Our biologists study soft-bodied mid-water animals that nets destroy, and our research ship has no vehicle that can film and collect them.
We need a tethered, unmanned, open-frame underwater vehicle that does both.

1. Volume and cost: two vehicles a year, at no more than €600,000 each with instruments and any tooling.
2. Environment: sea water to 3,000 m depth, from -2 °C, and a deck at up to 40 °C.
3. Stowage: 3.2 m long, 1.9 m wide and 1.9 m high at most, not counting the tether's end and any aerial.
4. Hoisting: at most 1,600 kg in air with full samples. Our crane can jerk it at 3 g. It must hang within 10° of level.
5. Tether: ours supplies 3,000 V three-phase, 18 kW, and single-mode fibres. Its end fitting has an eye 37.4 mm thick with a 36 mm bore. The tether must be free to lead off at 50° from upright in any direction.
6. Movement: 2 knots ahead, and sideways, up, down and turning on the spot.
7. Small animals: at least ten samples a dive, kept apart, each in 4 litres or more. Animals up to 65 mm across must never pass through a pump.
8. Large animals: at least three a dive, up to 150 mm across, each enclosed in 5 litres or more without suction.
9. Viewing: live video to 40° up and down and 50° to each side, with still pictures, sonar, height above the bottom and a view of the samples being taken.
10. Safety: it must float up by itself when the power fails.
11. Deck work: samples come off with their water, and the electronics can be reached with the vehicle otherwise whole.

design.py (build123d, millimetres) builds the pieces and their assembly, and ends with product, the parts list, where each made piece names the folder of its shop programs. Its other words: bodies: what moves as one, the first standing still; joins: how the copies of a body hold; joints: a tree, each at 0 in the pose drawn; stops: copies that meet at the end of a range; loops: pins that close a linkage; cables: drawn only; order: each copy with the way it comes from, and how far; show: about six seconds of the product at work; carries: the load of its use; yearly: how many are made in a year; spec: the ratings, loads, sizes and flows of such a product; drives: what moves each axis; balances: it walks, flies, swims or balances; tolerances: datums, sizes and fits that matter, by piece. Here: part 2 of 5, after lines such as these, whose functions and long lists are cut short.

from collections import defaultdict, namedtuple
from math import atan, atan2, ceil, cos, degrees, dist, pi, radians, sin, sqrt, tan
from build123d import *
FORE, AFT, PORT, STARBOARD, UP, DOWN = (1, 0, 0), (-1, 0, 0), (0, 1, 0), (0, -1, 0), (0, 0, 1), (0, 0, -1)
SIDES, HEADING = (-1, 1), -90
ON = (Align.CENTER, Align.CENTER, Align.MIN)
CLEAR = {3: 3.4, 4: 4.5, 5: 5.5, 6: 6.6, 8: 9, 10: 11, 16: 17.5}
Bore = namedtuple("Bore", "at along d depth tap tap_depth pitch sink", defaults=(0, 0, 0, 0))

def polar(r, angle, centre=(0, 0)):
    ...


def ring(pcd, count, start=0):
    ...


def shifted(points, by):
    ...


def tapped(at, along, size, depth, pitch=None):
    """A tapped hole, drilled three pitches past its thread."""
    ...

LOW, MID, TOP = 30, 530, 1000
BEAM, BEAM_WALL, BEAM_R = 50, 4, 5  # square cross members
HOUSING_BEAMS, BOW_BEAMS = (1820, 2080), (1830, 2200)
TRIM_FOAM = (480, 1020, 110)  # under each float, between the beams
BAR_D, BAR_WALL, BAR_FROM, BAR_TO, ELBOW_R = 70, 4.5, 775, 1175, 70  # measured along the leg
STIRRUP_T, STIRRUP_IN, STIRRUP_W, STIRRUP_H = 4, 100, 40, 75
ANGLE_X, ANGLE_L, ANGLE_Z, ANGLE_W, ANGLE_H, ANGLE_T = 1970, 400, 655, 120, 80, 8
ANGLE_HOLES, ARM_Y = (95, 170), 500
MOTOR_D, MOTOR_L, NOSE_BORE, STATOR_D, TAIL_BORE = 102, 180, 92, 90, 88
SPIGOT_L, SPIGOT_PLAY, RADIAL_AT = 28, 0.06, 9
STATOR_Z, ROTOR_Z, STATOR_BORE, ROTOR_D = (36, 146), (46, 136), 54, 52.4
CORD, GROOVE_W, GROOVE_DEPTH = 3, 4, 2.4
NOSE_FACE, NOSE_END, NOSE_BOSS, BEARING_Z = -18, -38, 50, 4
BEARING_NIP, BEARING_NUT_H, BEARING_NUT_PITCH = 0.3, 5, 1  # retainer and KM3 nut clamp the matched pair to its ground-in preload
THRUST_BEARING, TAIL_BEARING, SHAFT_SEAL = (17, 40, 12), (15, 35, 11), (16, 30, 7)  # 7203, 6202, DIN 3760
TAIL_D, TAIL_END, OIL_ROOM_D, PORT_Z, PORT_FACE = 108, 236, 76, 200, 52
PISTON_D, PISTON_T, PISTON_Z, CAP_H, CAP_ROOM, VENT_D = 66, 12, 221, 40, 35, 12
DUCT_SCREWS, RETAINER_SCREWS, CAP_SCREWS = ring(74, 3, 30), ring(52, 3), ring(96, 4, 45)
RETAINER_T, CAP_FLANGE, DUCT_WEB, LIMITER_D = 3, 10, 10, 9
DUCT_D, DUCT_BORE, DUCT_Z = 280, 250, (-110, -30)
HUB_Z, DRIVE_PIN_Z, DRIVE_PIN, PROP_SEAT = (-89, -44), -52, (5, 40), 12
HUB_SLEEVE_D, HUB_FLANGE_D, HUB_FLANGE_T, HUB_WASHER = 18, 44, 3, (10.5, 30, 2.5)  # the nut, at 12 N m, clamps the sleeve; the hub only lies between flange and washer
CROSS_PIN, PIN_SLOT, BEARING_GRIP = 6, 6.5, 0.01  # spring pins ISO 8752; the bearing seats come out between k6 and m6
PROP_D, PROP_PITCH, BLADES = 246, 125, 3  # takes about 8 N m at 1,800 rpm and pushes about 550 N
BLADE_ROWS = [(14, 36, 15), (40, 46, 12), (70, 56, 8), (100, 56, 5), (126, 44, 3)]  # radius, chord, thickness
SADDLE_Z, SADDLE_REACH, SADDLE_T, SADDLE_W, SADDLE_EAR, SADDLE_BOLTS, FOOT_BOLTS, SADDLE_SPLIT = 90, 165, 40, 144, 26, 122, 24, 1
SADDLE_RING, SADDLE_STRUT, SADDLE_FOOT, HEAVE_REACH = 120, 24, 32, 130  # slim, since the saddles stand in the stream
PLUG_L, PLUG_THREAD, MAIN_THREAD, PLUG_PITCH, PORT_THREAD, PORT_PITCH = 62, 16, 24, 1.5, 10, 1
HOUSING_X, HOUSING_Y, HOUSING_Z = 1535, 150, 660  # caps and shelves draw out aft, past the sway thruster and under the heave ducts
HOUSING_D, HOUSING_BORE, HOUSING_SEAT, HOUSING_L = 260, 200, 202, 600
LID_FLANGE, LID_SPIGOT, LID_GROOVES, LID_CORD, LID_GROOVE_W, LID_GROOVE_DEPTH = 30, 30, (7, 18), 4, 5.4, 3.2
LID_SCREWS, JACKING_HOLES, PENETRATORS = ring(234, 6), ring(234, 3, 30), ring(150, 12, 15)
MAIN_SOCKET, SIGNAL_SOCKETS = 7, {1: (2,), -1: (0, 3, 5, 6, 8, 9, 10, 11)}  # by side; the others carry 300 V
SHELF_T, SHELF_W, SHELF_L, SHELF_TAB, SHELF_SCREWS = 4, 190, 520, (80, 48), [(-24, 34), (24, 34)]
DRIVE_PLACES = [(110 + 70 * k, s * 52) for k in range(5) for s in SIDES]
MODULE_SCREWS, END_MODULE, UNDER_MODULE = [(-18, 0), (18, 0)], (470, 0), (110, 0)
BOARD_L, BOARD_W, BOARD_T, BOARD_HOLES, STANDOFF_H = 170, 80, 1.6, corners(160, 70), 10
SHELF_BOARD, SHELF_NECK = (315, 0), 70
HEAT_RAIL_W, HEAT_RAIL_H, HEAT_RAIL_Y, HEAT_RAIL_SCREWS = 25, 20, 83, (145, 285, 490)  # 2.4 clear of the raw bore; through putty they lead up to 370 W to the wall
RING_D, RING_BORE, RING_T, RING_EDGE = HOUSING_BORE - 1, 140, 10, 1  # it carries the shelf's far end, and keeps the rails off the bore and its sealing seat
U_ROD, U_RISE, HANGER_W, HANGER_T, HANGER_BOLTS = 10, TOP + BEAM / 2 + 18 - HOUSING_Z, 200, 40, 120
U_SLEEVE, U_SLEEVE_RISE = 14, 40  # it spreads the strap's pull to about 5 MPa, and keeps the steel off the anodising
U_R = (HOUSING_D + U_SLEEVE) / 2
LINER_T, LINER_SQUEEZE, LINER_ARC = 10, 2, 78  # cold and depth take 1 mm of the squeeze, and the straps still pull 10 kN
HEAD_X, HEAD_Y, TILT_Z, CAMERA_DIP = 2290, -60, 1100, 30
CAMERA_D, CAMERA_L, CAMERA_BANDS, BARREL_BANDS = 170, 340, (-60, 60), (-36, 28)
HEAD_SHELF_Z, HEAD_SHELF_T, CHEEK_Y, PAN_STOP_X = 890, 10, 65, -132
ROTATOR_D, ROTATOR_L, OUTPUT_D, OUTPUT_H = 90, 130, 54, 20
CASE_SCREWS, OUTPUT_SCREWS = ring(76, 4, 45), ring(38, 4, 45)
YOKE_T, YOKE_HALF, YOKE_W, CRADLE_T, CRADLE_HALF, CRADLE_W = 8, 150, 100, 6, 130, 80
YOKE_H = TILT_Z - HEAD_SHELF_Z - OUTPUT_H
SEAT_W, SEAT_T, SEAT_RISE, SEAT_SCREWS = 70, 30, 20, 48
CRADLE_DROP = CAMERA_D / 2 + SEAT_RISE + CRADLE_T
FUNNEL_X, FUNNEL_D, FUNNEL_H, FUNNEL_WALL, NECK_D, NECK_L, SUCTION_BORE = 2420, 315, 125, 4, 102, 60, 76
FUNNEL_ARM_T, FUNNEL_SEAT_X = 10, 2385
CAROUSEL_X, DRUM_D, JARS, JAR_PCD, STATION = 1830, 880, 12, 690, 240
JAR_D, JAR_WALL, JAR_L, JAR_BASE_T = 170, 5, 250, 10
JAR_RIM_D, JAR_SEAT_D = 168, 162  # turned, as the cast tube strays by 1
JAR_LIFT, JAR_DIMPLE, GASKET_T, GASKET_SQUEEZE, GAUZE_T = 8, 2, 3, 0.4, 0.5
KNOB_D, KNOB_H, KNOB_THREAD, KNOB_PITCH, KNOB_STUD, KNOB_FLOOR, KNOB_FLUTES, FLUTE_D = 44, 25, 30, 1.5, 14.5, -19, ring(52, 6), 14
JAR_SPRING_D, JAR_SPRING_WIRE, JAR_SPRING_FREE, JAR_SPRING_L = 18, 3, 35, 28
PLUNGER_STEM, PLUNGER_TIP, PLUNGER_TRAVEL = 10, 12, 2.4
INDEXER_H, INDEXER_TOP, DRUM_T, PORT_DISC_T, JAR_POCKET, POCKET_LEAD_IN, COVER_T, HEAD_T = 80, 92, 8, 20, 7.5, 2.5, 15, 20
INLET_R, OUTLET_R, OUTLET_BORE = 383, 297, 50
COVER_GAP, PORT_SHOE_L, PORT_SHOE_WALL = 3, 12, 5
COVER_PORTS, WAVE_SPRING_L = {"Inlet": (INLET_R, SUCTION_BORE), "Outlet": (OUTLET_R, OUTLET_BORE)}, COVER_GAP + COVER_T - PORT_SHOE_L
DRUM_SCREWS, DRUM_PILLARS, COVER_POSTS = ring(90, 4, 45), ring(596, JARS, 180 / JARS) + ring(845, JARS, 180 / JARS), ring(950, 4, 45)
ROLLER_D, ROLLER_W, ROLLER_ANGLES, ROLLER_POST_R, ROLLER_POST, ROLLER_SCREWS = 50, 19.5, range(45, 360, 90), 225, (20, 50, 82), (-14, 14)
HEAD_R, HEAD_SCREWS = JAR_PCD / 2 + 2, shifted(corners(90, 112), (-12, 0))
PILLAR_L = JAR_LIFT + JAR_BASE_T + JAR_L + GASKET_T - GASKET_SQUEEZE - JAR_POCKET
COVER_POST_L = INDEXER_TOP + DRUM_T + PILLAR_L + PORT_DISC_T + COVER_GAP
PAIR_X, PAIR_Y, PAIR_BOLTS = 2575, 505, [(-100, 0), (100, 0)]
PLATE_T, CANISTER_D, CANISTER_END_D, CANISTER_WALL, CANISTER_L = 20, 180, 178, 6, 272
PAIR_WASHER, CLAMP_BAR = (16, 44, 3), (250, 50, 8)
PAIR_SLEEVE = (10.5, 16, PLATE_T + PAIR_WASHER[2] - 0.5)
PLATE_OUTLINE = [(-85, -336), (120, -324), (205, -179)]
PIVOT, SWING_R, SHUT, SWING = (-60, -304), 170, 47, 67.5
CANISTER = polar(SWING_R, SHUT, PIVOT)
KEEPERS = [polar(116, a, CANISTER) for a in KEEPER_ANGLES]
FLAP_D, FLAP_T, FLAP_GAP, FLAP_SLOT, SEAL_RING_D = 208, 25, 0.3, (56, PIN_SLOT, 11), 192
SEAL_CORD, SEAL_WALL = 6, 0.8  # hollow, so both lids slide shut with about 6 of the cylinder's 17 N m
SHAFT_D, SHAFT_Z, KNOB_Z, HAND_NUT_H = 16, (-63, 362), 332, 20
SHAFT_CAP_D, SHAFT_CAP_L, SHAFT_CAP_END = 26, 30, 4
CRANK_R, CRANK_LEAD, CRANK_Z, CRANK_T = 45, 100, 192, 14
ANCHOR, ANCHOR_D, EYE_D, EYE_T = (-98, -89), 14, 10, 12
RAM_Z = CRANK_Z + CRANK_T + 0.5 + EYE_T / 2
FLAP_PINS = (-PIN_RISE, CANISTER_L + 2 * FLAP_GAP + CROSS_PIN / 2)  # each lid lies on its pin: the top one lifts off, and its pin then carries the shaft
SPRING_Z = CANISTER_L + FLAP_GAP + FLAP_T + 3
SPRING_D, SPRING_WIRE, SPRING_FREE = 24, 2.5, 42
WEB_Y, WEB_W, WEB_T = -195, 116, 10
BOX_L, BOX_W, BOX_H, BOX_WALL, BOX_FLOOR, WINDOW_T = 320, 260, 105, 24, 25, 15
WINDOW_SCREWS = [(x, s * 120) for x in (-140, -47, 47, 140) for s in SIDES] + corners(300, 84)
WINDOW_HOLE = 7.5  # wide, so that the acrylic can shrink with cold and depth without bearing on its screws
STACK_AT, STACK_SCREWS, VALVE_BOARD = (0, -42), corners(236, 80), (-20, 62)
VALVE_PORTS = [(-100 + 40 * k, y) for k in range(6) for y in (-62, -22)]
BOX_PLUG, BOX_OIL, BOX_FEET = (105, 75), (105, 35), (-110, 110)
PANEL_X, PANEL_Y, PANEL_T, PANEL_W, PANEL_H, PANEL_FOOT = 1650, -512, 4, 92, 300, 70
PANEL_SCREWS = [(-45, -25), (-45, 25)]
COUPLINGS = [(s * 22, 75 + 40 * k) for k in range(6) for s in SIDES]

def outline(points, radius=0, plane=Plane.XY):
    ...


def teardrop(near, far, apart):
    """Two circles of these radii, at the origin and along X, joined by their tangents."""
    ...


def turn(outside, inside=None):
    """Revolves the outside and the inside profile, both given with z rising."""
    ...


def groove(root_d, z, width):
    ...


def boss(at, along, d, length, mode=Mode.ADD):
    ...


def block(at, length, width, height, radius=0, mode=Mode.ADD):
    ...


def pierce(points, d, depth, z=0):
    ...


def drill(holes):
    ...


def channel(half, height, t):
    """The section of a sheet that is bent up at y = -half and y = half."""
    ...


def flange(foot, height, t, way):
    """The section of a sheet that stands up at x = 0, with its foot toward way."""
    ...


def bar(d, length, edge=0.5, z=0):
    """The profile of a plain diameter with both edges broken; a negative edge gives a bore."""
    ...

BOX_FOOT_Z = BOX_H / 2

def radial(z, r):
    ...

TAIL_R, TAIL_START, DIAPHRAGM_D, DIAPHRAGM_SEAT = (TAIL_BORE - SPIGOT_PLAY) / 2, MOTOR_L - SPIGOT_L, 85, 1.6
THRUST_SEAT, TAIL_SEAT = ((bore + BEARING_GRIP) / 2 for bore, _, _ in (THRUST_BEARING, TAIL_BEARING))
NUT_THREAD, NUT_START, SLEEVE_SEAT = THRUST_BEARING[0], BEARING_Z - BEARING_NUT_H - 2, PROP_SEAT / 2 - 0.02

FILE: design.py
MOTOR_SHAFT = [(4, -107), (5, -106), (5, HUB_Z[0] + 1), (PROP_SEAT / 2 - 0.5, HUB_Z[0] + 1), (SLEEVE_SEAT, HUB_Z[0] + 1.5), (SLEEVE_SEAT, HUB_Z[1]), (7.6, HUB_Z[1]),
               (SHAFT_SEAL[0] / 2, HUB_Z[1] + 1.5), (SHAFT_SEAL[0] / 2, NUT_START), (NUT_THREAD / 2, NUT_START + 0.5), (NUT_THREAD / 2, BEARING_Z), (THRUST_SEAT, BEARING_Z + 0.5),
               (THRUST_SEAT, SPIGOT_L), (11.5, SPIGOT_L), (11.5, ROTOR_Z[0]),
               (10, ROTOR_Z[0]), (10, TAIL_START - 0.5), (9.5, TAIL_START), (TAIL_SEAT, TAIL_START), (TAIL_SEAT, TAIL_START + 11.5), (7, TAIL_START + 12)]
SHAFT_RELIEFS = [(7.8, HUB_Z[0] - 2, 3), (15.4, NUT_START - 4, 4), (15.4, BEARING_Z - 1, 2.5)]  # DIN 76
MOTOR_SHAFT_HOLES = [Bore((PROP_SEAT / 2, 0, DRIVE_PIN_Z), AFT, DRIVE_PIN[0], PROP_SEAT + 3)]


def make_motor_shaft():
    with BuildPart() as shaft:
        turn(MOTOR_SHAFT)
        for relief in SHAFT_RELIEFS:
            groove(*relief)
        drill(MOTOR_SHAFT_HOLES)
    return shaft.part


HUB_TOP = HUB_Z[1] - HUB_FLANGE_T
HUB_SLEEVE = ([(HUB_SLEEVE_D / 2 - 0.5, HUB_Z[0]), (HUB_SLEEVE_D / 2, HUB_Z[0] + 0.5), (HUB_SLEEVE_D / 2, HUB_TOP), (HUB_FLANGE_D / 2, HUB_TOP), (HUB_FLANGE_D / 2, HUB_Z[1])],
              bar(PROP_SEAT, HUB_Z[1] - HUB_Z[0], -0.3, HUB_Z[0]))
HUB_SLEEVE_HOLES = [Bore((HUB_SLEEVE_D / 2, 0, DRIVE_PIN_Z), AFT, CLEAR[DRIVE_PIN[0]], HUB_SLEEVE_D + 3)]


def make_hub_sleeve():
    with BuildPart() as sleeve:
        turn(*HUB_SLEEVE)
        drill(HUB_SLEEVE_HOLES)
    return sleeve.part


def make_duct():
    (back, front), r, lip = DUCT_Z, DUCT_BORE / 2, DUCT_D / 2
    with BuildPart() as duct:
        with BuildSketch(Plane.XZ):
            with BuildLine():
                Polyline((r + 3, front - 6), (r, front - 22), (r, back + 16), (r + 2, back), (r + 7, back), (lip, front - 6))
                ThreePointArc((lip, front - 6), (lip - 6, front), (r + 3, front - 6))
            make_face()
        revolve(axis=Axis.Z)
        turn([(30, HUB_Z[1] + 2), (MOTOR_D / 2, NOSE_FACE - 10), (MOTOR_D / 2, NOSE_FACE)])
        for a in range(90, 450, 120):
            strut = outline([(30, NOSE_FACE - 1), (55, NOSE_FACE - 1), (r + 8, front - 3), (r + 8, front - 17), (30, NOSE_FACE - 22)], plane=Plane.XZ.rotated((0, 0, a)))
            extrude(strut, 8, both=True)
        pierce([(0, 0)], NOSE_BOSS + 0.4, 40, NOSE_FACE - 40)
        pierce(DUCT_SCREWS, LIMITER_D + 0.2, 40, NOSE_FACE - 40)
        pierce(DUCT_SCREWS, 13, 30, NOSE_FACE - DUCT_WEB - 30)
    return duct.part


def make_right_propeller():
    middle = (HUB_Z[0] + HUB_TOP) / 2
    with BuildPart() as blade:
        for r, chord, thick in BLADE_ROWS:
            with BuildSketch(Plane((r, 0, middle), x_dir=PORT, z_dir=FORE)):
                Ellipse(chord / 2, thick / 2, rotation=degrees(atan(PROP_PITCH / (2 * pi * r))))
        loft()
        Cylinder(PROP_D / 2, 400, rotation=(0, 0, 180), mode=Mode.INTERSECT)
    with BuildPart() as screw:
        turn([(21, HUB_Z[0]), (28, HUB_TOP)])
        with PolarLocations(0, BLADES, 30):
            add(blade.part)
        pierce([(0, 0)], HUB_SLEEVE_D + 0.3, 60, HUB_Z[0])
        block((0, 0, DRIVE_PIN_Z - DRIVE_PIN[0] / 2 - 0.5), DRIVE_PIN[1] + 2, DRIVE_PIN[0] + 0.3, 12, mode=Mode.SUBTRACT)
    return screw.part


def make_left_propeller():
    right = make_right_propeller()
    with BuildPart() as screw:
        mirror(right, about=Plane.XZ)
    return screw.part


SADDLE_SINK = 15
SADDLE_CAP_HOLES = [Bore((s * SADDLE_BOLTS / 2, -SADDLE_SPLIT, 0), STARBOARD, CLEAR[8], SADDLE_EAR) for s in SIDES]


def saddle_holes(reach):
    return ([tapped((s * SADDLE_BOLTS / 2, SADDLE_SPLIT, 0), PORT, 8, 20) for s in SIDES]
            + [tapped((s * FOOT_BOLTS / 2, reach, 0), STARBOARD, 8, 22) for s in SIDES])


def motor_saddle(reach):
    with BuildPart() as saddle:
        with BuildSketch() as face:
            half = [(SADDLE_W / 2, SADDLE_SPLIT), (SADDLE_W / 2, SADDLE_EAR), (38, 52), (SADDLE_STRUT / 2, SADDLE_RING / 2 + 4), (SADDLE_STRUT / 2, reach - SADDLE_FOOT - 10),
                    (BEAM / 2 - 3, reach - SADDLE_FOOT), (BEAM / 2 - 3, reach)]
            Polygon(*half, *[(-x, y) for x, y in half[::-1]], align=None)
            fillet([v for v in face.vertices() if SADDLE_EAR + 1 < v.Y < reach - 1], 10)
            fillet([v for v in face.vertices() if not SADDLE_EAR + 1 < v.Y < reach - 1], 3)
        extrude(amount=SADDLE_T / 2, both=True)
        pierce([(0, 0)], MOTOR_D, SADDLE_T, -SADDLE_T / 2)
        drill(saddle_holes(reach))
    return saddle.part


def make_thruster_saddle():
    return motor_saddle(SADDLE_REACH)


def make_heave_saddle():
    return motor_saddle(HEAVE_REACH)


def make_saddle_cap():
    with BuildPart() as cap:
        with BuildSketch() as face:
            half = [(22, -SADDLE_RING / 2), (SADDLE_W / 2, -SADDLE_EAR), (SADDLE_W / 2, -SADDLE_SPLIT)]
            Polygon(*half, *[(-x, y) for x, y in half[::-1]], align=None)
            fillet(face.vertices(), 3)
            Circle(MOTOR_D / 2, mode=Mode.SUBTRACT)
        extrude(amount=SADDLE_T / 2, both=True)
        for s in SIDES:
            boss((s * SADDLE_BOLTS / 2, -SADDLE_EAR, 0), STARBOARD, SADDLE_SINK, 30, Mode.SUBTRACT)
        drill(SADDLE_CAP_HOLES)
    return cap.part


# ======== Electronics housings
HOUSING_OUT = bar(HOUSING_D, HOUSING_L, 1)
HOUSING_MOUTH = [(HOUSING_SEAT / 2 + 1.2, 0), (HOUSING_SEAT / 2, 3.5), (HOUSING_SEAT / 2, LID_SPIGOT + 3), (HOUSING_BORE / 2, LID_SPIGOT + 5)]
HOUSING_IN = HOUSING_MOUTH + [(r, HOUSING_L - z) for r, z in HOUSING_MOUTH[::-1]]
HOUSING_HOLES = [tapped((*p, z), way, 8, 18) for z, way in ((0, UP), (HOUSING_L, DOWN)) for p in LID_SCREWS]


def make_pressure_housing():
    with BuildPart() as housing:
        turn(HOUSING_OUT, HOUSING_IN)
        drill(HOUSING_HOLES)
    return housing.part


END_CAP_R = HOUSING_SEAT / 2 - 0.05  # H8/f7
END_CAP = [(HOUSING_D / 2 - 3, -LID_FLANGE), (HOUSING_D / 2, 3 - LID_FLANGE), (HOUSING_D / 2, 0), (END_CAP_R, 0), (END_CAP_R, LID_SPIGOT - 1), (END_CAP_R - 1, LID_SPIGOT)]
END_CAP_GROOVES = [(HOUSING_SEAT - 2 * LID_GROOVE_DEPTH, z, LID_GROOVE_W) for z in LID_GROOVES]
END_CAP_HOLES = ([Bore((*p, -LID_FLANGE), UP, CLEAR[8], LID_FLANGE + 1) for p in LID_SCREWS]
                 + [h for p in JACKING_HOLES for h in (Bore((*p, -LID_FLANGE), UP, CLEAR[8], 12), tapped((*p, 0), DOWN, 8, 20))])  # three of its screws push the cap off


def sealed_port(at, way, size, pitch, bore, wall):
    return [tapped(at, way, size, 16, pitch), Bore(at, way, bore, wall + 1)]


SOCKET_THREADS = [MAIN_THREAD if k == MAIN_SOCKET else PLUG_THREAD for k in range(len(PENETRATORS))]
CONNECTOR_CAP_HOLES = (END_CAP_HOLES + [h for p, d in zip(PENETRATORS, SOCKET_THREADS) for h in sealed_port((*p, -LID_FLANGE), UP, d, PLUG_PITCH, 0.75 * d, LID_FLANGE + LID_SPIGOT)]
                       + [tapped((*p, LID_SPIGOT), DOWN, 6, 14) for p in SHELF_SCREWS] + [tapped((0, 0, -LID_FLANGE), UP, 6, 16)])
BLANK_CAP_HOLES = END_CAP_HOLES + sealed_port((0, 0, -LID_FLANGE), UP, PORT_THREAD, PORT_PITCH, 7, LID_FLANGE + LID_SPIGOT)


def end_cap(holes):
    with BuildPart() as cap:
        turn(END_CAP)
        for seat in END_CAP_GROOVES:
            groove(*seat)
        drill(holes)
    return cap.part


def make_connector_cap():
    return end_cap(CONNECTOR_CAP_HOLES)


def make_blank_cap():
    return end_cap(BLANK_CAP_HOLES)


def make_electronics_shelf():
    with BuildPart() as shelf:
        extrude(flange(SHELF_NECK, SHELF_TAB[1], SHELF_T, 1), SHELF_TAB[0] / 2, both=True)
        block(((SHELF_L + SHELF_NECK) / 2, 0, 0), SHELF_L - SHELF_NECK, SHELF_W, SHELF_T, 8)
        pierce([p for at in DRIVE_PLACES + [END_MODULE, UNDER_MODULE] for p in shifted(MODULE_SCREWS, at)], CLEAR[4], SHELF_T)
        pierce([(x, s * HEAT_RAIL_Y) for x in HEAT_RAIL_SCREWS for s in SIDES], CLEAR[4], SHELF_T)
        pierce(shifted(BOARD_HOLES, SHELF_BOARD), CLEAR[3], SHELF_T)
        for y, z in SHELF_SCREWS:
            boss((0, y, z), FORE, CLEAR[6], SHELF_T, Mode.SUBTRACT)
    return shelf.part


HEAT_RAIL_HOLES = [tapped((x, 0, HEAT_RAIL_H / 2), DOWN, 4, 9) for x in HEAT_RAIL_SCREWS] + [tapped((SHELF_L, 0, 0), AFT, 5, 12)]


def make_heat_rail():
    with BuildPart() as rail:
        block(((SHELF_L + SHELF_NECK) / 2, 0, -HEAT_RAIL_H / 2), SHELF_L - SHELF_NECK, HEAT_RAIL_W, HEAT_RAIL_H)
        drill(HEAT_RAIL_HOLES)
    return rail.part


RING_SCREWS = [(s * HEAT_RAIL_Y, -HEAT_RAIL_H / 2) for s in SIDES]


def make_shelf_ring():
    """The putty is injected past its two flats."""
    with BuildPart() as runner:
        with BuildSketch() as face:
            Circle(RING_D / 2)
            Rectangle(2 * HEAT_RAIL_Y + HEAT_RAIL_W, HOUSING_D, mode=Mode.INTERSECT)
            fillet(face.vertices(), 10)
        extrude(amount=RING_T)
        chamfer(runner.edges().group_by(Axis.Z)[-1], RING_EDGE)
        pierce([(0, 0)], RING_BORE, RING_T)
        pierce(RING_SCREWS, CLEAR[5], RING_T)
    return runner.part


HANGER_LOW, HANGER_TOP = 105, TOP - BEAM / 2 - HOUSING_Z
HANGER_WINDOW = ((0, 240), 70)
HANGER_HOLES = [tapped((s * HANGER_BOLTS / 2, HANGER_TOP, 0), STARBOARD, 8, 22) for s in SIDES]


def make_housing_saddle():
    with BuildPart() as saddle:
        block((0, (HANGER_TOP + HANGER_LOW) / 2, -HANGER_T / 2), HANGER_W, HANGER_TOP - HANGER_LOW, HANGER_T, 5)
        pierce([(0, 0)], HOUSING_D + 2 * (LINER_T - LINER_SQUEEZE), HANGER_T, -HANGER_T / 2)
        pierce([HANGER_WINDOW[0]], HANGER_WINDOW[1], HANGER_T, -HANGER_T / 2)
        drill(HANGER_HOLES)
    return saddle.part


def u_bend(d, rise, mode=Mode.ADD):
    with BuildSketch(Plane.XZ) as start:
        with Locations((-U_R, 0)):
            Circle(d / 2)
    revolve(start.sketch, Axis.Z, 180, mode=mode)
    for s in SIDES:
        boss((s * U_R, 0, 0), PORT, d, rise, mode)


def make_housing_strap():
    with BuildPart() as strap:
        u_bend(U_ROD, U_RISE)
    return strap.part


def make_strap_sleeve():
    with BuildPart() as sleeve:
        u_bend(U_SLEEVE, U_SLEEVE_RISE)
        u_bend(U_ROD, U_SLEEVE_RISE, Mode.SUBTRACT)
    return sleeve.part


def make_switch_board():
    with BuildPart() as board:
        block((0, 0, 0), BOARD_L, BOARD_W, BOARD_T)
        pierce(BOARD_HOLES, 3.2, BOARD_T)
    return board.part


# ======== Camera head and funnel
CHEEK_X = HOUSING_BEAMS[1] + BEAM / 2 - HEAD_X


def make_head_cheek():
    with BuildPart() as cheek:
        extrude(outline([(CHEEK_X, -50), (-90, -50), (50, -15), (50, 0), (CHEEK_X + 32, 0), (CHEEK_X + 32, 40), (CHEEK_X + 24, 85), (CHEEK_X + 8, 125), (CHEEK_X, 125)], 2), HEAD_SHELF_T, dir=UP)
    return cheek.part


def make_head_shelf():
    with BuildPart() as shelf:
        block((-45, 0, 0), 210, 2 * CHEEK_Y + 30, HEAD_SHELF_T, 15)
        pierce([(0, 0)], OUTPUT_D + 2, HEAD_SHELF_T)
        pierce(CASE_SCREWS, CLEAR[6], HEAD_SHELF_T)
        pierce([(PAN_STOP_X, 0)], CLEAR[8], HEAD_SHELF_T)
    return shelf.part


def make_pan_yoke():
    with BuildPart() as yoke:
        extrude(channel(YOKE_HALF, YOKE_H, YOKE_T), YOKE_W / 2, both=True)
        for s, d in ((-1, 22.2), (1, OUTPUT_D + 2)):
            boss((0, s * YOKE_HALF, YOKE_H), (0, -s, 0), YOKE_W, YOKE_T)
            boss((0, s * YOKE_HALF, YOKE_H), (0, -s, 0), d, YOKE_T, Mode.SUBTRACT)
        for x, z in CASE_SCREWS:
            boss((x, YOKE_HALF, YOKE_H + z), STARBOARD, CLEAR[6], YOKE_T, Mode.SUBTRACT)
        pierce(OUTPUT_SCREWS, CLEAR[6], YOKE_T)
    return yoke.part


def seat_screws(x):
    return [(x + 8, s * SEAT_SCREWS / 2) for s in SIDES]


def make_camera_cradle():
    with BuildPart() as cradle:
        extrude(channel(CRADLE_HALF, CRADLE_DROP, CRADLE_T), CRADLE_W / 2, both=True)
        block((sum(CAMERA_BANDS) / 2, 0, 0), CAMERA_BANDS[1] - CAMERA_BANDS[0] + 50, SEAT_W, CRADLE_T, 6)
        for s in SIDES:
            boss((0, s * CRADLE_HALF, CRADLE_DROP), (0, -s, 0), CRADLE_W, CRADLE_T)
        boss((0, -CRADLE_HALF, CRADLE_DROP), PORT, 10.3, CRADLE_T, Mode.SUBTRACT)
        for x, z in OUTPUT_SCREWS:
            boss((x, CRADLE_HALF, CRADLE_DROP + z), STARBOARD, CLEAR[6], CRADLE_T, Mode.SUBTRACT)
        pierce([p for x in CAMERA_BANDS for p in seat_screws(x)], CLEAR[6], CRADLE_T)
    return cradle.part


TILT_GAP = YOKE_HALF - YOKE_T - CRADLE_HALF
TILT_BUSH = ([(10.5, -YOKE_T + 0.3), (11, -YOKE_T + 0.8), (11, 0), (15, 0), (15, TILT_GAP - 1)], bar(12.1, TILT_GAP + YOKE_T - 1.3, -0.5, 0.3 - YOKE_T))


def make_tilt_bush():
    with BuildPart() as bush:
        turn(*TILT_BUSH)
    return bush.part


SEAT_HOLES = [tapped((x, y, 0), UP, 6, 16) for x, y in seat_screws(0)]


def seat(d):
    with BuildPart() as saddle:
        block((0, 0, 0), SEAT_T, SEAT_W, SEAT_RISE + 6)
        boss((-SEAT_T, 0, SEAT_RISE + d / 2), FORE, d, 2 * SEAT_T, Mode.SUBTRACT)
        drill(SEAT_HOLES)
    return saddle.part


def make_camera_seat():
    return seat(CAMERA_D)


def make_funnel_seat():
    return seat(NECK_D)


def make_funnel_arm():
    start, end = ANGLE_X + ANGLE_HOLES[0] - 25, FUNNEL_SEAT_X + 25
    with BuildPart() as arm:
        block(((start + end) / 2 - FUNNEL_SEAT_X, 0, 0), end - start, SEAT_W, FUNNEL_ARM_T, 8)
        pierce([(ANGLE_X + x - FUNNEL_SEAT_X, 0) for x in ANGLE_HOLES], CLEAR[8], FUNNEL_ARM_T)
        pierce(seat_screws(0), CLEAR[6], FUNNEL_ARM_T)
    return arm.part


FUNNEL_FLARE = (FUNNEL_D - NECK_D - 8) / 2 / FUNNEL_H


def funnel_cone(inset=0, below=0):
    """The cone, with its mouth at z = 0."""
    r = FUNNEL_D / 2 - inset * sqrt(1 + FUNNEL_FLARE ** 2)
    with BuildPart() as cone:
        turn([(r + below * FUNNEL_FLARE, -below), (r - (FUNNEL_H - inset) * FUNNEL_FLARE, FUNNEL_H - inset)])
        fillet(cone.edges().filter_by(GeomType.CIRCLE).sort_by(Axis.Z)[-1], 10 - inset)
    return cone.part


def make_funnel():
    outside, room = funnel_cone(), funnel_cone(FUNNEL_WALL, 1)
    with BuildPart() as funnel:
        add(outside)
        add(room, mode=Mode.SUBTRACT)
        Cylinder(FUNNEL_D / 2 - 0.6, FUNNEL_H, align=ON, mode=Mode.INTERSECT)
        pierce([(0, 0)], SUCTION_BORE, FUNNEL_H)
    return funnel.part


HOSE_D = 88
NECK = (bar(NECK_D, NECK_L, 1), [(HOSE_D / 2 + 1, 0), (HOSE_D / 2, 1), (HOSE_D / 2, 30), (SUCTION_BORE / 2, 30), (SUCTION_BORE / 2, NECK_L)])


def make_funnel_neck():
    with BuildPart() as neck:
        turn(*NECK)
    return neck.part


# ======== Suction carousel
JAR_TAPS = [tapped((*p, DRUM_T), DOWN, KNOB_THREAD, DRUM_T + 3, KNOB_PITCH) for p in ring(JAR_PCD, JARS)]


def make_drum_plate():
    with BuildPart() as plate:
        Cylinder(DRUM_D / 2, DRUM_T, align=ON)
        pierce(ring(JAR_PCD + 30, JARS, 180 / JARS), 90, DRUM_T)
        pierce(ring(300, 6, 30), 125, DRUM_T)  # the spokes give, so the rollers carry the drum
        pierce([(0, 0)], 40.3, DRUM_T)
        pierce(DRUM_SCREWS + DRUM_PILLARS, CLEAR[8], DRUM_T)
        drill(JAR_TAPS)
    return plate.part


PORT_DISC_BORE, POCKET_D, PLENUM_DEPTH, PILLAR_SINK, TAPPING_L = 340, JAR_RIM_D + 0.6, 6.5, (17, 10.5), 13
JAR_ANGLES, GASKET_SCREWS = range(0, 360, 360 // JARS), [(-4, -54), (-4, 54)]
GASKET_HOLES = [Bore((*polar(y, a + 90, polar(JAR_PCD / 2 + x, a)), JAR_POCKET), UP, 2.8, TAPPING_L - GASKET_T + 0.5) for a in JAR_ANGLES for x, y in GASKET_SCREWS]


def gauze_window(inset=0):
    """The inner half of a jar's mouth, through which the water leaves."""
    with BuildSketch() as window:
        Circle(74 - inset)
        with Locations((-16 - inset, 0)):
            Rectangle(JAR_D, JAR_D, align=(Align.MIN, Align.CENTER), mode=Mode.SUBTRACT)
        fillet(window.vertices(), max(11 - inset, 1))
    return window.sketch


def make_port_disc():
    plenum, r = gauze_window(), POCKET_D / 2
    with BuildPart() as pocket:
        turn([(r + POCKET_LEAD_IN, 0), (r, POCKET_LEAD_IN), (r, JAR_POCKET)])
        extrude(plenum, JAR_POCKET + PLENUM_DEPTH, dir=UP)
    with BuildPart() as disc:
        Cylinder(DRUM_D / 2, PORT_DISC_T, align=ON)
        pierce([(0, 0)], PORT_DISC_BORE, PORT_DISC_T)
        with PolarLocations(JAR_PCD / 2, JARS):
            add(pocket.part, mode=Mode.SUBTRACT)
        for at, bore in COVER_PORTS.values():
            pierce(ring(2 * at, JARS), bore, PORT_DISC_T)
        pierce(DRUM_PILLARS, CLEAR[8], PORT_DISC_T)
        pierce(DRUM_PILLARS, *PILLAR_SINK, PORT_DISC_T - PILLAR_SINK[1])
        drill(GASKET_HOLES)
    return disc.part


def make_jar_gasket():
    """Its flap lies under the inlet: suction opens it, and it shuts the jar again when the flow stops."""
    window = gauze_window()
    with BuildPart() as gasket:
        with BuildSketch():
            Circle(JAR_RIM_D / 2)
            add(window, mode=Mode.SUBTRACT)
            with BuildLine(mode=Mode.PRIVATE):
                slit = CenterArc((INLET_R - JAR_PCD / 2, 0), SUCTION_BORE / 2 + 2.2, -155, 310)
            SlotArc(slit, 2.2, mode=Mode.SUBTRACT)
        extrude(amount=GASKET_T)
        pierce(GASKET_SCREWS, 3.6, GASKET_T)
    return gasket.part


def make_strainer():  # sieve cloth, 0.2 mesh
    cloth = gauze_window(-4)
    with BuildPart() as strainer:
        extrude(cloth, GAUZE_T, dir=UP)
    return strainer.part


def port_shoe(bore):
    return bar(bore + 2 * PORT_SHOE_WALL - 0.3, PORT_SHOE_L, 0.8), bar(bore, PORT_SHOE_L, -0.5)


def make_inlet_shoe():
    with BuildPart() as shoe:
        turn(*port_shoe(SUCTION_BORE))
    return shoe.part


def make_outlet_shoe():
    with BuildPart() as shoe:
        turn(*port_shoe(OUTLET_BORE))
    return shoe.part


COVER_BORE = 460
COVER_HOLES = [tapped((*polar(y, STATION + 90, polar(HEAD_R + x, STATION)), COVER_T), DOWN, 6, COVER_T + 2) for x, y in HEAD_SCREWS]


def make_carousel_cover():
    with BuildPart() as cover:
        with BuildSketch() as face:
            Circle(DRUM_D / 2 + 5)
            for a in (45, 135):
                SlotCenterToCenter(2 * dist(COVER_POSTS[0], (0, 0)), 60, rotation=a)
            fillet([v for v in face.vertices() if abs(Vector(v).length - DRUM_D / 2 - 5) < 0.1 and abs(v.Y) > 1], 20)
        extrude(amount=COVER_T)
        pierce([(0, 0)], COVER_BORE, COVER_T)
        for at, bore in COVER_PORTS.values():
            pierce([polar(at, STATION)], bore + 2 * PORT_SHOE_WALL, COVER_T)
        pierce(COVER_POSTS, CLEAR[8], COVER_T)
        drill(COVER_HOLES)
    return cover.part


HEAD_SOCKETS, SOCKET_DEPTH = [(INLET_R - HEAD_R, SUCTION_BORE, HOSE_D + 0.2), (OUTLET_R - HEAD_R, OUTLET_BORE, 60.2)], 15


def make_suction_head():
    with BuildPart() as head:
        block((0, 0, 0), 184, 136, HEAD_T, 20)
        for r, bore, socket in HEAD_SOCKETS:
            pierce([(r, 0)], bore, HEAD_T)
            pierce([(r, 0)], socket, SOCKET_DEPTH, HEAD_T - SOCKET_DEPTH)
        pierce(HEAD_SCREWS, CLEAR[6], HEAD_T)
    return head.part


JAR_TUBE = ([(JAR_D / 2, 0), (JAR_D / 2, JAR_L - 10), (JAR_RIM_D / 2, JAR_L - 9), (JAR_RIM_D / 2, JAR_L - 1.5), (JAR_RIM_D / 2 - 1.5, JAR_L)],
            [(JAR_SEAT_D / 2, 0), (JAR_SEAT_D / 2, 3.5), (JAR_D / 2 - JAR_WALL, 4.5), (JAR_D / 2 - JAR_WALL, JAR_L - 1.5), (JAR_D / 2 - JAR_WALL + 1.5, JAR_L)])


def make_jar_tube():
    with BuildPart() as tube:
        turn(*JAR_TUBE)
    return tube.part


JAR_BASE = [(JAR_D / 2 - 1, 0), (JAR_D / 2, 1), (JAR_D / 2, JAR_BASE_T), (JAR_SEAT_D / 2 - 0.1, JAR_BASE_T),
            (JAR_SEAT_D / 2 - 0.1, JAR_BASE_T + 2), (JAR_SEAT_D / 2 - 1.1, JAR_BASE_T + 3)]
JAR_BASE_HOLES = [Bore((0, 0, 0), UP, PLUNGER_TIP + 0.5, JAR_DIMPLE)]


def make_jar_base():
    with BuildPart() as base:
        turn(JAR_BASE)
        drill(JAR_BASE_HOLES)
    return base.part


KNOB_BORE = JAR_SPRING_D + 0.5
JAR_KNOB = ([(KNOB_D / 2 - 2, -KNOB_H), (KNOB_D / 2, 2 - KNOB_H), (KNOB_D / 2, 0), (KNOB_THREAD / 2, 0), (KNOB_THREAD / 2, KNOB_STUD - 1), (KNOB_THREAD / 2 - 1, KNOB_STUD)])
KNOB_RELIEF = (KNOB_THREAD - 2.3, 0, 2.4)  # DIN 76
KNOB_HOLES = [(PLUNGER_STEM + 0.2, -KNOB_H - 1), (KNOB_BORE, KNOB_FLOOR)]  # diameter and floor


def make_jar_knob():
    with BuildPart() as knob:
        turn(JAR_KNOB)
        groove(*KNOB_RELIEF)
        for d, floor in KNOB_HOLES:
            pierce([(0, 0)], d, KNOB_STUD - floor, floor)
        pierce(KNOB_FLUTES, FLUTE_D, KNOB_H, -KNOB_H)
    return knob.part


PLUNGER_SEAT, PLUNGER_TOP, PLUNGER_END = KNOB_FLOOR + JAR_SPRING_L, DRUM_T + JAR_LIFT + JAR_DIMPLE, -KNOB_H - 7
JAR_PLUNGER = [(PLUNGER_STEM / 2 - 0.5, PLUNGER_END), (PLUNGER_STEM / 2, PLUNGER_END + 0.5), (PLUNGER_STEM / 2, PLUNGER_SEAT), (JAR_SPRING_D / 2, PLUNGER_SEAT),
               (JAR_SPRING_D / 2, PLUNGER_SEAT + 5), (PLUNGER_TIP / 2, PLUNGER_SEAT + 5), (PLUNGER_TIP / 2, PLUNGER_TOP + 0.15), (PLUNGER_TIP / 2 - 2, PLUNGER_TOP + 1.35)]
PLUNGER_GROOVE = (8, -KNOB_H - PLUNGER_TRAVEL - 1.05, 1.05)  # DIN 6799


def make_jar_plunger():
    with BuildPart() as plunger:
        turn(JAR_PLUNGER)
        groove(*PLUNGER_GROOVE)
    return plunger.part

def make_jar_spring():
    return make_ring(JAR_SPRING_D - 2 * JAR_SPRING_WIRE, JAR_SPRING_D, JAR_SPRING_L)


def end_taps(length):
    return [tapped((0, 0, 0), UP, 8, 20), tapped((0, 0, length), DOWN, 8, 20)]


PILLAR_D, COVER_POST_D = 20, 25


def pillar(d, length, holes):
    with BuildPart() as post:
        turn(bar(d, length, 1))
        drill(holes)
    return post.part


def make_drum_pillar():
    return pillar(PILLAR_D, PILLAR_L, end_taps(PILLAR_L))


def make_cover_post():
    return pillar(COVER_POST_D, COVER_POST_L, end_taps(COVER_POST_L))


ROLLER_AXLE = (ROLLER_POST[0] / 2, 0, INDEXER_TOP - ROLLER_D / 2)
ROLLER_POST_HOLES = [tapped(ROLLER_AXLE, AFT, 8, ROLLER_POST[0] + 3), *[tapped((0, y, 0), UP, 8, 16) for y in ROLLER_SCREWS]]
DRUM_ROLLER = (bar(ROLLER_D, ROLLER_W, 3), bar(10.2, ROLLER_W, -0.5))


def make_roller_post():
    with BuildPart() as post:
        block((0, 0, 0), *ROLLER_POST)
        drill(ROLLER_POST_HOLES)
    return post.part


def make_drum_roller():
    with BuildPart() as roller:
        turn(*DRUM_ROLLER)
    return roller.part


# ======== Canister samplers
def both(points):
    """The points of one sampler, and those of its twin."""
    return [*points, *[(-x, -y) for x, y in points]]


BUSH_D, BUSH_SEAT, ANCHOR_SPIGOT, SEAL_GROOVE = 22, (37, 2.7), 12, (7.2, 4.4)
PAIR_HOLE = PAIR_SLEEVE[1] + 1


def sampler_plate(seal_z, post, bolts):
    with BuildPart() as plate:
        extrude(outline(both(PLATE_OUTLINE), 30), PLATE_T, dir=UP)
        pierce(both([CANISTER]), CANISTER_END_D + 0.2, PLATE_T)
        with BuildSketch(Plane.XY.offset(seal_z)):
            with Locations(*both([CANISTER])):
                Circle((SEAL_RING_D + SEAL_GROOVE[0]) / 2)
                Circle((SEAL_RING_D - SEAL_GROOVE[0]) / 2, mode=Mode.SUBTRACT)
        extrude(amount=SEAL_GROOVE[1], both=True, mode=Mode.SUBTRACT)
        pierce(both([PIVOT]), BUSH_D, PLATE_T)
        pierce(both([PIVOT]), BUSH_SEAT[0], 2 * BUSH_SEAT[1], seal_z - BUSH_SEAT[1])
        pierce(both([ANCHOR]), post + 0.1, PLATE_T)
        pierce(both(KEEPERS), CLEAR[8], PLATE_T)
        if bolts:
            pierce(bolts, PAIR_HOLE, PLATE_T)
    return plate.part


def make_sampler_top_plate():
    return sampler_plate(PLATE_T, ANCHOR_D, [])


def make_sampler_bottom_plate():
    return sampler_plate(0, ANCHOR_SPIGOT, PAIR_BOLTS)


def make_clamp_bar():
    with BuildPart() as clamp:
        block((0, 0, 0), *CLAMP_BAR, 15)
        pierce(PAIR_BOLTS, CLEAR[10], CLAMP_BAR[2])
    return clamp.part


CANISTER_END = [(CANISTER_END_D / 2 - 0.5, 0), (CANISTER_END_D / 2, 0.5), (CANISTER_END_D / 2, PLATE_T), (CANISTER_D / 2, PLATE_T)]
CANISTER_TUBE = CANISTER_END + [(r, CANISTER_L - z) for r, z in CANISTER_END[::-1]]


def make_canister_tube():
    with BuildPart() as tube:
        turn(CANISTER_TUBE)
        pierce([(0, 0)], CANISTER_D - 2 * CANISTER_WALL, CANISTER_L)
    return tube.part


def make_sampler_web():
    with BuildPart() as web:
        block((0, 0, 0), WEB_W, CANISTER_L - 2 * PLATE_T, WEB_T)
        pierce([(0, 0)], 70, WEB_T)
    return web.part


FLAP_BORE, FLAP_LEAD_IN, DRAIN_THREAD = SHAFT_D + 0.15, 2.5, 12
FLAP_HOLES = [tapped((SWING_R, 0, FLAP_T), DOWN, DRAIN_THREAD, FLAP_T + 4)]  # vent above, drain below


def make_canister_lid():
    shape = teardrop(36, FLAP_D / 2, SWING_R)
    with BuildPart() as lid:
        extrude(shape, FLAP_T, dir=UP)
        chamfer(lid.edges().group_by(Axis.Z)[0] + lid.edges().group_by(Axis.Z)[-1], FLAP_LEAD_IN)
        pierce([(0, 0)], FLAP_BORE, FLAP_T)
        with BuildSketch(Plane.XY.offset(FLAP_T)):
            with Locations((-FLAP_SLOT[0] / 4, 0)):
                SlotOverall(1.5 * FLAP_SLOT[0], FLAP_SLOT[1])
        extrude(amount=-FLAP_SLOT[2], mode=Mode.SUBTRACT)
        drill(FLAP_HOLES)
    return lid.part


LID_SHAFT = [(SHAFT_D / 2 - 1, SHAFT_Z[0]), (SHAFT_D / 2, SHAFT_Z[0] + 1), (SHAFT_D / 2, KNOB_Z - 0.5), (SHAFT_D / 2 - 0.5, KNOB_Z), (5, KNOB_Z), (5, SHAFT_Z[1] - 1), (4, SHAFT_Z[1])]
LID_SHAFT_RELIEF = (7.8, KNOB_Z, 3)
LID_SHAFT_HOLES = [Bore((*polar(SHAFT_D / 2, a), z), (*polar(-1, a), 0), CROSS_PIN, SHAFT_D + 3)
                   for z, a in ((FLAP_PINS[0], 0), (FLAP_PINS[1], 0), (CRANK_Z + CRANK_T / 2, CRANK_LEAD - 90))]


def make_lid_shaft():
    with BuildPart() as shaft:
        turn(LID_SHAFT)
        groove(*LID_SHAFT_RELIEF)
        drill(LID_SHAFT_HOLES)
    return shaft.part


CRANK_W, CRANK_BORE = 28, SHAFT_D + 0.05
CRANK_HOLES = [Bore((0, -CRANK_W / 2, CRANK_T / 2), PORT, CROSS_PIN, CRANK_W + 3), tapped((CRANK_R, 0, CRANK_T), DOWN, 8, CRANK_T + 3)]


def make_lid_crank():
    with BuildPart() as crank:
        half = [(-14, -CRANK_W / 2), (12, -CRANK_W / 2), (CRANK_R + 10, -9)]
        extrude(outline(half + [(x, -y) for x, y in half[::-1]], 7), CRANK_T, dir=UP)
        pierce([(0, 0)], CRANK_BORE, CRANK_T)
        drill(CRANK_HOLES)
    return crank.part


BUSH_FLANGE = BUSH_SEAT[1] + FLAP_GAP  # the lid rides on it, and keeps it in
SHAFT_BUSH = ([(BUSH_D / 2 - 0.5, -17), (BUSH_D / 2 - 0.04, -16), (BUSH_D / 2 - 0.04, 0), (18, 0), (18, BUSH_FLANGE)], bar(SHAFT_D + 0.15, 17 + BUSH_FLANGE, -0.5, -17))


def make_shaft_bush():
    with BuildPart() as bush:
        turn(*SHAFT_BUSH)
    return bush.part


KEEPER_H = FLAP_T + 2 * FLAP_GAP
KEEPER = [(10.5, 0), (11, 0.5), (11, KEEPER_H), (18, KEEPER_H), (20, KEEPER_H + 1), (20, KEEPER_H + 8), (18, KEEPER_H + 10)]
KEEPER_HOLES = [tapped((0, 0, 0), UP, 8, 22)]


def make_lid_keeper():
    with BuildPart() as keeper:
        turn(KEEPER)
        drill(KEEPER_HOLES)
    return keeper.part


EYE_Z, CLIP_ROOT, CLIP_W = RAM_Z - EYE_T / 2, 12, 1.35  # DIN 6799
ANCHOR_POST = [(ANCHOR_SPIGOT / 2 - 0.5, 2), (ANCHOR_SPIGOT / 2, 2.5), (ANCHOR_SPIGOT / 2, PLATE_T), (ANCHOR_D / 2, PLATE_T), (ANCHOR_D / 2, CANISTER_L - 2.5), (ANCHOR_D / 2 - 0.5, CANISTER_L - 2)]
ANCHOR_GROOVES = [(CLIP_ROOT, z, CLIP_W) for z in (EYE_Z - 0.15 - CLIP_W, EYE_Z + EYE_T + 0.2, CANISTER_L - PLATE_T - 0.3 - CLIP_W)]


def make_cylinder_post():
    """With its clips off it draws out through the top plate, and frees the cylinder."""
    with BuildPart() as post:
        turn(ANCHOR_POST)
        for seat in ANCHOR_GROOVES:
            groove(*seat)
    return post.part


def make_lid_spring():
    with BuildPart() as spring:
        Cylinder(SPRING_D / 2, KNOB_Z - SPRING_Z, align=ON)
        pierce([(0, 0)], SPRING_D - 2 * SPRING_WIRE, KNOB_Z - SPRING_Z)
    return spring.part


# ======== Valve pack and coupling panel
BOX_BLEED, BOX_RELIEF = (0, BOX_W / 2, 70), (90, BOX_W / 2, 65)  # if a port weeps, the relief holds the box to 1 bar and the window to 9 MPa
BOX_HOLES = ([tapped((*p, BOX_H), DOWN, 6, 16) for p in WINDOW_SCREWS] + [tapped((*p, BOX_FLOOR), DOWN, 6, 12) for p in shifted(STACK_SCREWS, STACK_AT)]
             + [tapped((*p, BOX_FLOOR), DOWN, 3, 7) for p in shifted(BOARD_HOLES, VALVE_BOARD)]
             + [h for p in [*VALVE_PORTS, BOX_OIL] for h in sealed_port((*p, 0), UP, PORT_THREAD, PORT_PITCH, 5, BOX_FLOOR)]
             + sealed_port((*BOX_PLUG, 0), UP, PLUG_THREAD, PLUG_PITCH, 12, BOX_FLOOR) + [tapped((x, -BOX_W / 2, BOX_FOOT_Z), PORT, 8, 12) for x in BOX_FEET]
             + sealed_port(BOX_BLEED, STARBOARD, PORT_THREAD, PORT_PITCH, 5, BOX_WALL) + sealed_port(BOX_RELIEF, STARBOARD, PLUG_THREAD, PLUG_PITCH, 12, BOX_WALL))
BOX_POCKET = (BOX_L - 2 * BOX_WALL, BOX_W - 2 * BOX_WALL, 16)
WINDOW_SEAL = (BOX_POCKET[0] + 11, BOX_POCKET[1] + 11, BOX_POCKET[2] + 5.5)  # its centre line, inside the screws


def make_valve_box():
    with BuildPart() as box:
        block((0, 0, 0), BOX_L, BOX_W, BOX_H)
        block((0, 0, BOX_FLOOR), *BOX_POCKET[:2], BOX_H, BOX_POCKET[2], Mode.SUBTRACT)
        with BuildSketch(Plane.XY.offset(BOX_H)):
            for grow, mode in ((GROOVE_W, Mode.ADD), (-GROOVE_W, Mode.SUBTRACT)):
                RectangleRounded(WINDOW_SEAL[0] + grow, WINDOW_SEAL[1] + grow, WINDOW_SEAL[2] + grow / 2, mode=mode)
        extrude(amount=-GROOVE_DEPTH, mode=Mode.SUBTRACT)
        drill(BOX_HOLES)
    return box.part


def make_valve_window():
    with BuildPart() as window:
        block((0, 0, 0), BOX_L, BOX_W, WINDOW_T, 4)
        pierce(WINDOW_SCREWS, WINDOW_HOLE, WINDOW_T)
    return window.part


def make_coupling_panel():
    with BuildPart() as panel:
        extrude(flange(PANEL_FOOT, PANEL_H, PANEL_T, -1), PANEL_W / 2, both=True)
        pierce(PANEL_SCREWS, CLEAR[8], PANEL_T)
        for y, z in COUPLINGS:
            boss((0, y, z), AFT, 12.5, PANEL_T, Mode.SUBTRACT)
    return panel.part


# ======== Standard parts
HEAD_D = {3: 5.5, 4: 7, 5: 8.5, 6: 10, 8: 13, 10: 16}
KEY = {3: 2.5, 4: 3, 5: 4, 6: 5, 8: 6, 10: 8}
FLATS = {8: 13, 10: 16, 12: 18, 16: 24, 20: 30}
NUT_H = {8: (6.8, 9.2), 10: (8.4, 11.4), 16: (14.8, 19.6)}
WASHER = {4: (4.3, 9, 0.8), 6: (6.4, 12, 1.6), 8: (8.4, 16, 1.6), 10: (10.5, 20, 2), 16: (17, 30, 3), 20: (21, 37, 3)}


def hexagon(flats, z, height, mode=Mode.ADD):
    extrude(outline(ring(flats / cos(pi / 6), 6), plane=Plane.XY.offset(z)), height, dir=UP, mode=mode)


def make_ring(bore, d, height):
    with BuildPart() as part:
        Cylinder(d / 2, height, align=ON)
        pierce([(0, 0)], bore, height)
    return part.part


def make_race(bore, d, height):
    with BuildPart() as race:
        turn(bar(d, height), bar(bore, height, -0.5))
    return race.part


def make_bearing_ring(size, outer):
    """The inner ring with its balls, or the outer ring with its track."""
    bore, d, width = size
    play = 0.02 if outer else 0
    land, track = (bore + d) / 4 - 2 + play, (bore + d) / 4 + 2 + play
    between = [(land, 0), (land, 3 - play), (track, 3 - play), (track, width - 3 + play), (land, width - 3 + play), (land, width)]
    with BuildPart() as race:
        turn(*((bar(d, width), between) if outer else (between, bar(bore, width, -0.5))))
    return race.part


def make_screw(size, length):
    with BuildPart() as screw:
        turn([(size / 2, -length), (size / 2, 0), (HEAD_D[size] / 2, 0), (HEAD_D[size] / 2, size)])
        hexagon(KEY[size], 0.45 * size, size, Mode.SUBTRACT)
    return screw.part


def make_sunk_screw():
    with BuildPart() as screw:
        turn([(2.5, -16), (2.5, -3.1), (5.6, 0)])
        hexagon(3, -2.2, 3, Mode.SUBTRACT)
    return screw.part


def make_bolt(size, length):
    with BuildPart() as bolt:
        hexagon(FLATS[size], 0, 0.65 * size)
        boss((0, 0, 0), DOWN, size, length)
    return bolt.part


def make_shoulder_screw(d, shoulder, size, thread):
    with BuildPart() as screw:
        turn([(size / 2, -thread), (size / 2, 0), (d / 2 - 0.02, 0), (d / 2 - 0.02, shoulder), (d / 2 + 3, shoulder), (d / 2 + 3, shoulder + 7)])
        hexagon(5, shoulder + 3, 4, Mode.SUBTRACT)
    return screw.part


def make_nut(size, plain=0):
    """A lock nut, or a plain nut of that height."""
    body, height = (plain, plain) if plain else NUT_H[size]
    with BuildPart() as nut:
        hexagon(FLATS[size], 0, body)
        Cylinder(0.45 * FLATS[size], height, align=ON)
        pierce([(0, 0)], size, height)
    return nut.part


def make_washer(size):
    return make_ring(*WASHER[size])


def make_spring_pin(d, length):
    with BuildPart() as pin:
        turn(bar(d, length))
        pierce([(0, 0)], 0.6 * d, length)
        block((d / 2, 0, 0), d, 0.4, length, mode=Mode.SUBTRACT)
    return pin.part


def make_rod(d, length):
    with BuildPart() as rod:
        turn(bar(d, length, 0.6, -length))
    return rod.part


def make_o_ring(bore, cord):
    with BuildPart() as seal:
        Torus((bore + cord) / 2, cord / 2)
    return seal.part


def make_bearing_nut():
    with BuildPart() as nut:
        turn([(12, 0), (14, 1.2), (14, BEARING_NUT_H)], [(NUT_THREAD / 2, 0), (NUT_THREAD / 2, BEARING_NUT_H)])
        with PolarLocations(14, 4):
            Box(3.6, 4, BEARING_NUT_H, align=ON, mode=Mode.SUBTRACT)
    return nut.part


def make_cap_nut():
    with BuildPart() as nut:
        hexagon(FLATS[10], 0, 8)
        Cylinder(7.6, 20, align=ON)
        fillet(nut.edges().sort_by(Axis.Z)[-1], 7)
        pierce([(0, 0)], 10, 12)
    return nut.part


def make_tapping_screw():
    with BuildPart() as screw:
        turn([(1, -TAPPING_L), (1.75, 1.5 - TAPPING_L), (1.75, 0), (3.3, 0), (3.3, 2), (2.4, 2.9)])
        hexagon(2.5, 1.2, 2, Mode.SUBTRACT)
    return screw.part


def make_standoff(stud):
    with BuildPart() as standoff:
        hexagon(5.5, 0, STANDOFF_H)
        pierce([(0, 0)], 3, STANDOFF_H, 3 if stud else 0)
        if stud:
            boss((0, 0, 0), DOWN, 3, stud)
    return standoff.part


def make_hand_nut():
    with BuildPart() as nut:
        turn([(14, 0), (14, 6), (28, 8), (28, 18), (25, HAND_NUT_H)], [(5, 0), (5, HAND_NUT_H)])
        pierce(ring(62, 6), 16, HAND_NUT_H)
    return nut.part


# ======== Bought units
def elbow(d, bore, radius):
    """A quarter turn from +Z at the origin toward +X."""
    with BuildSketch() as mouth:
        Circle(d / 2)
        Circle(bore / 2, mode=Mode.SUBTRACT)
    revolve(mouth.sketch, Axis((radius, 0, 0), PORT), 90)


def plug(at, along, d=14):
    """A unit's socket with its keyed plug and locking sleeve."""
    boss(at, along, d + 8, 22)
    boss(at, along, d, STUB)


STUB = 36


def make_weld_elbow():
    with BuildPart() as bend:
        elbow(BAR_D, BAR_D - 2 * BAR_WALL, ELBOW_R)
    return bend.part


OUTLET_BEND, OUTLET_TAIL = 40, 60


def make_outlet_elbow():
    with BuildPart() as bend:
        elbow(60, OUTLET_BORE, OUTLET_BEND)
        turn([(30, -SOCKET_DEPTH), (30, 0)], [(OUTLET_BORE / 2, -SOCKET_DEPTH), (OUTLET_BORE / 2, 0)])
        for d, mode in ((60, Mode.ADD), (OUTLET_BORE, Mode.SUBTRACT)):
            boss((OUTLET_BEND, 0, OUTLET_BEND), FORE, d, OUTLET_TAIL, mode)
    return bend.part


def make_connector(size, sleeve, tail):
    with BuildPart() as connector:
        turn([(size / 2, -14), (size / 2, 0), (size / 2 + 1, 0), (size / 2 + 1, 12), (sleeve / 2, 12), (sleeve / 2, 40), (sleeve / 2 - 3, 42), (tail / 2, PLUG_L)])
        hexagon(size + 6, 0, 8)
    return connector.part


def make_port_plug():
    with BuildPart() as stopper:
        turn([(PORT_THREAD / 2, -10), (PORT_THREAD / 2, 0), (7.5, 0), (7.5, 5)])
        hexagon(5, 1, 4, Mode.SUBTRACT)
    return stopper.part


def make_fill_valve():
    with BuildPart() as valve:
        turn([(PORT_THREAD / 2, -10), (PORT_THREAD / 2, 14), (4, 15)])
        hexagon(14, 0, 6)
    return valve.part


def make_relief_valve():
    with BuildPart() as valve:
        turn([(PLUG_THREAD / 2, -12), (PLUG_THREAD / 2, 0), (10.5, 0), (10.5, 26), (8.5, 28)])
        hexagon(22, 0, 8)
        pierce([(0, 0)], 10, 22, -12)
        for at, way in radial(18, 11):
            boss(at, way, 6, 6, Mode.SUBTRACT)
    return valve.part


def make_depth_gauge():
    with BuildPart() as gauge:
        turn([(PORT_THREAD / 2, -10), (PORT_THREAD / 2, 0), (10, 0), (10, 24)])
        hexagon(22, 0, 8)
    return gauge.part


FITTING_L = 22


def make_hose_fitting():
    with BuildPart() as fitting:
        turn([(PORT_THREAD / 2, -10), (PORT_THREAD / 2, FITTING_L)])
        hexagon(14, 0, 8)
        pierce([(0, 0)], 4, FITTING_L + 10, -10)
    return fitting.part


def make_quick_coupling():
    with BuildPart() as coupling:
        turn([(6, -22), (6, 0), (9, 0), (9, 12), (12, 12), (12, 32), (6, 34), (6, 46)])
        hexagon(20, 0, 8)
        pierce([(0, 0)], 4, 68, -22)
    return coupling.part


def make_diaphragm():
    """Its crown lies under the piston, and its fold rolls between piston and bore."""
    crown, inner, outer, fold = PISTON_Z - TAIL_END + DIAPHRAGM_SEAT, PISTON_D / 2, OIL_ROOM_D / 2, 4
    with BuildPart() as hat:
        with BuildSketch(Plane.XZ):
            with BuildLine():
                Polyline((inner, fold), (inner, crown), (0, crown), (0, crown - 1), (inner + 1, crown - 1), (inner + 1, fold))
                Polyline((outer - 1, fold), (outer - 1, 0), (42, 0), (42, 2), (outer, 2), (outer, fold))
                for wall in (0, 1):
                    CenterArc(((inner + outer) / 2, fold), (outer - inner) / 2 - wall, 0, 180)
            make_face()
        revolve(axis=Axis.Z)
    return hat.part


def make_lid_plug():
    with BuildPart() as stopper:
        turn([(DRAIN_THREAD / 2, -20), (DRAIN_THREAD / 2, 0), (11, 0), (11, 4), (6, 6), (6, 24)])
        with Locations((0, 0, 27)):
            Sphere(9)
    return stopper.part


def make_shaft_cap():
    with BuildPart() as cap:
        turn(bar(SHAFT_CAP_D, SHAFT_CAP_L, 2, -SHAFT_CAP_END))
        pierce([(0, 0)], SHAFT_D - 0.4, SHAFT_CAP_L)
        pierce([(0, 0)], 3, SHAFT_CAP_END, -SHAFT_CAP_END)
    return cap.part


def make_lid_seal():
    with BuildPart() as seal:
        Torus(SEAL_RING_D / 2, SEAL_CORD / 2)
        Torus(SEAL_RING_D / 2, SEAL_CORD / 2 - SEAL_WALL, mode=Mode.SUBTRACT)
        boss((0, SEAL_RING_D / 2, 0), (0, 1, 1), 1.5, SEAL_CORD, Mode.SUBTRACT)
    return seal.part


def make_window_seal():
    length, width, corner = WINDOW_SEAL
    with BuildSketch() as course:
        RectangleRounded(length, width, corner)
    line = course.sketch.wire()
    with BuildPart() as seal:
        with BuildSketch(Plane(line @ 0, z_dir=line % 0)):
            Circle(CORD / 2)
        sweep(path=line)
    return seal.part


def make_heat_putty():
    edge = HEAT_RAIL_Y + HEAT_RAIL_W / 2
    with BuildPart() as putty:
        block((0, edge + 3, -HEAT_RAIL_H), SHELF_L - SHELF_NECK, 6, HEAT_RAIL_H)
        boss((-SHELF_L, 0, 0), FORE, HOUSING_BORE, 2 * SHELF_L, Mode.INTERSECT)
    return putty.part


def make_saddle_liner():
    with BuildPart() as liner:
        with BuildSketch(Plane.XZ.rotated((0, 0, 90 - LINER_ARC / 2))):
            with Locations(((HOUSING_D + LINER_T) / 2, 0)):
                Rectangle(LINER_T, HANGER_T)
        revolve(axis=Axis.Z, revolution_arc=LINER_ARC)
    return liner.part


def make_trim_foam():
    with BuildPart() as foam:
        block((0, 0, -TRIM_FOAM[2]), *TRIM_FOAM, 30)
    return foam.part


def make_wave_spring(bore):  # the room that its coils take
    return make_ring(bore + 1, bore + 2 * PORT_SHOE_WALL - 1, WAVE_SPRING_L)


COUPLER_L = 46


def make_hose_coupler():
    with BuildPart() as coupler:
        turn(bar(68, COUPLER_L, 1, -COUPLER_L / 2))
        for s in SIDES:
            boss((0, 0, s * 6), (0, 0, s), 70, 12)
            block((38, 0, s * 12 - 6), 10, 22, 12, 3)
        pierce([(0, 0)], 59.6, COUPLER_L, -COUPLER_L / 2)
    return coupler.part


def lamp_body(bezel):
    turn([(30, -60), (42, -50), (42, 22), (bezel / 2, 30), (bezel / 2, 64), (bezel / 2 - 2, 66)], [(0, -60), (0, 56), (bezel / 2 - 6, 56), (bezel / 2 - 6, 66)])
    for z in (-44, -34, -24):
        groove(76, z, 4)
    boss((0, -STIRRUP_IN / 2, 0), PORT, 24, STIRRUP_IN)
    for s in SIDES:
        boss((0, s * STIRRUP_IN / 2, 0), (0, -s, 0), 6, 15, Mode.SUBTRACT)
    plug((0, 0, -60), DOWN)


LAMP_D, STROBE_D = 116, 124


def make_lamp():
    with BuildPart() as lamp:
        lamp_body(LAMP_D)
    return lamp.part


def make_strobe():
    with BuildPart() as strobe:
        lamp_body(STROBE_D)
    return strobe.part
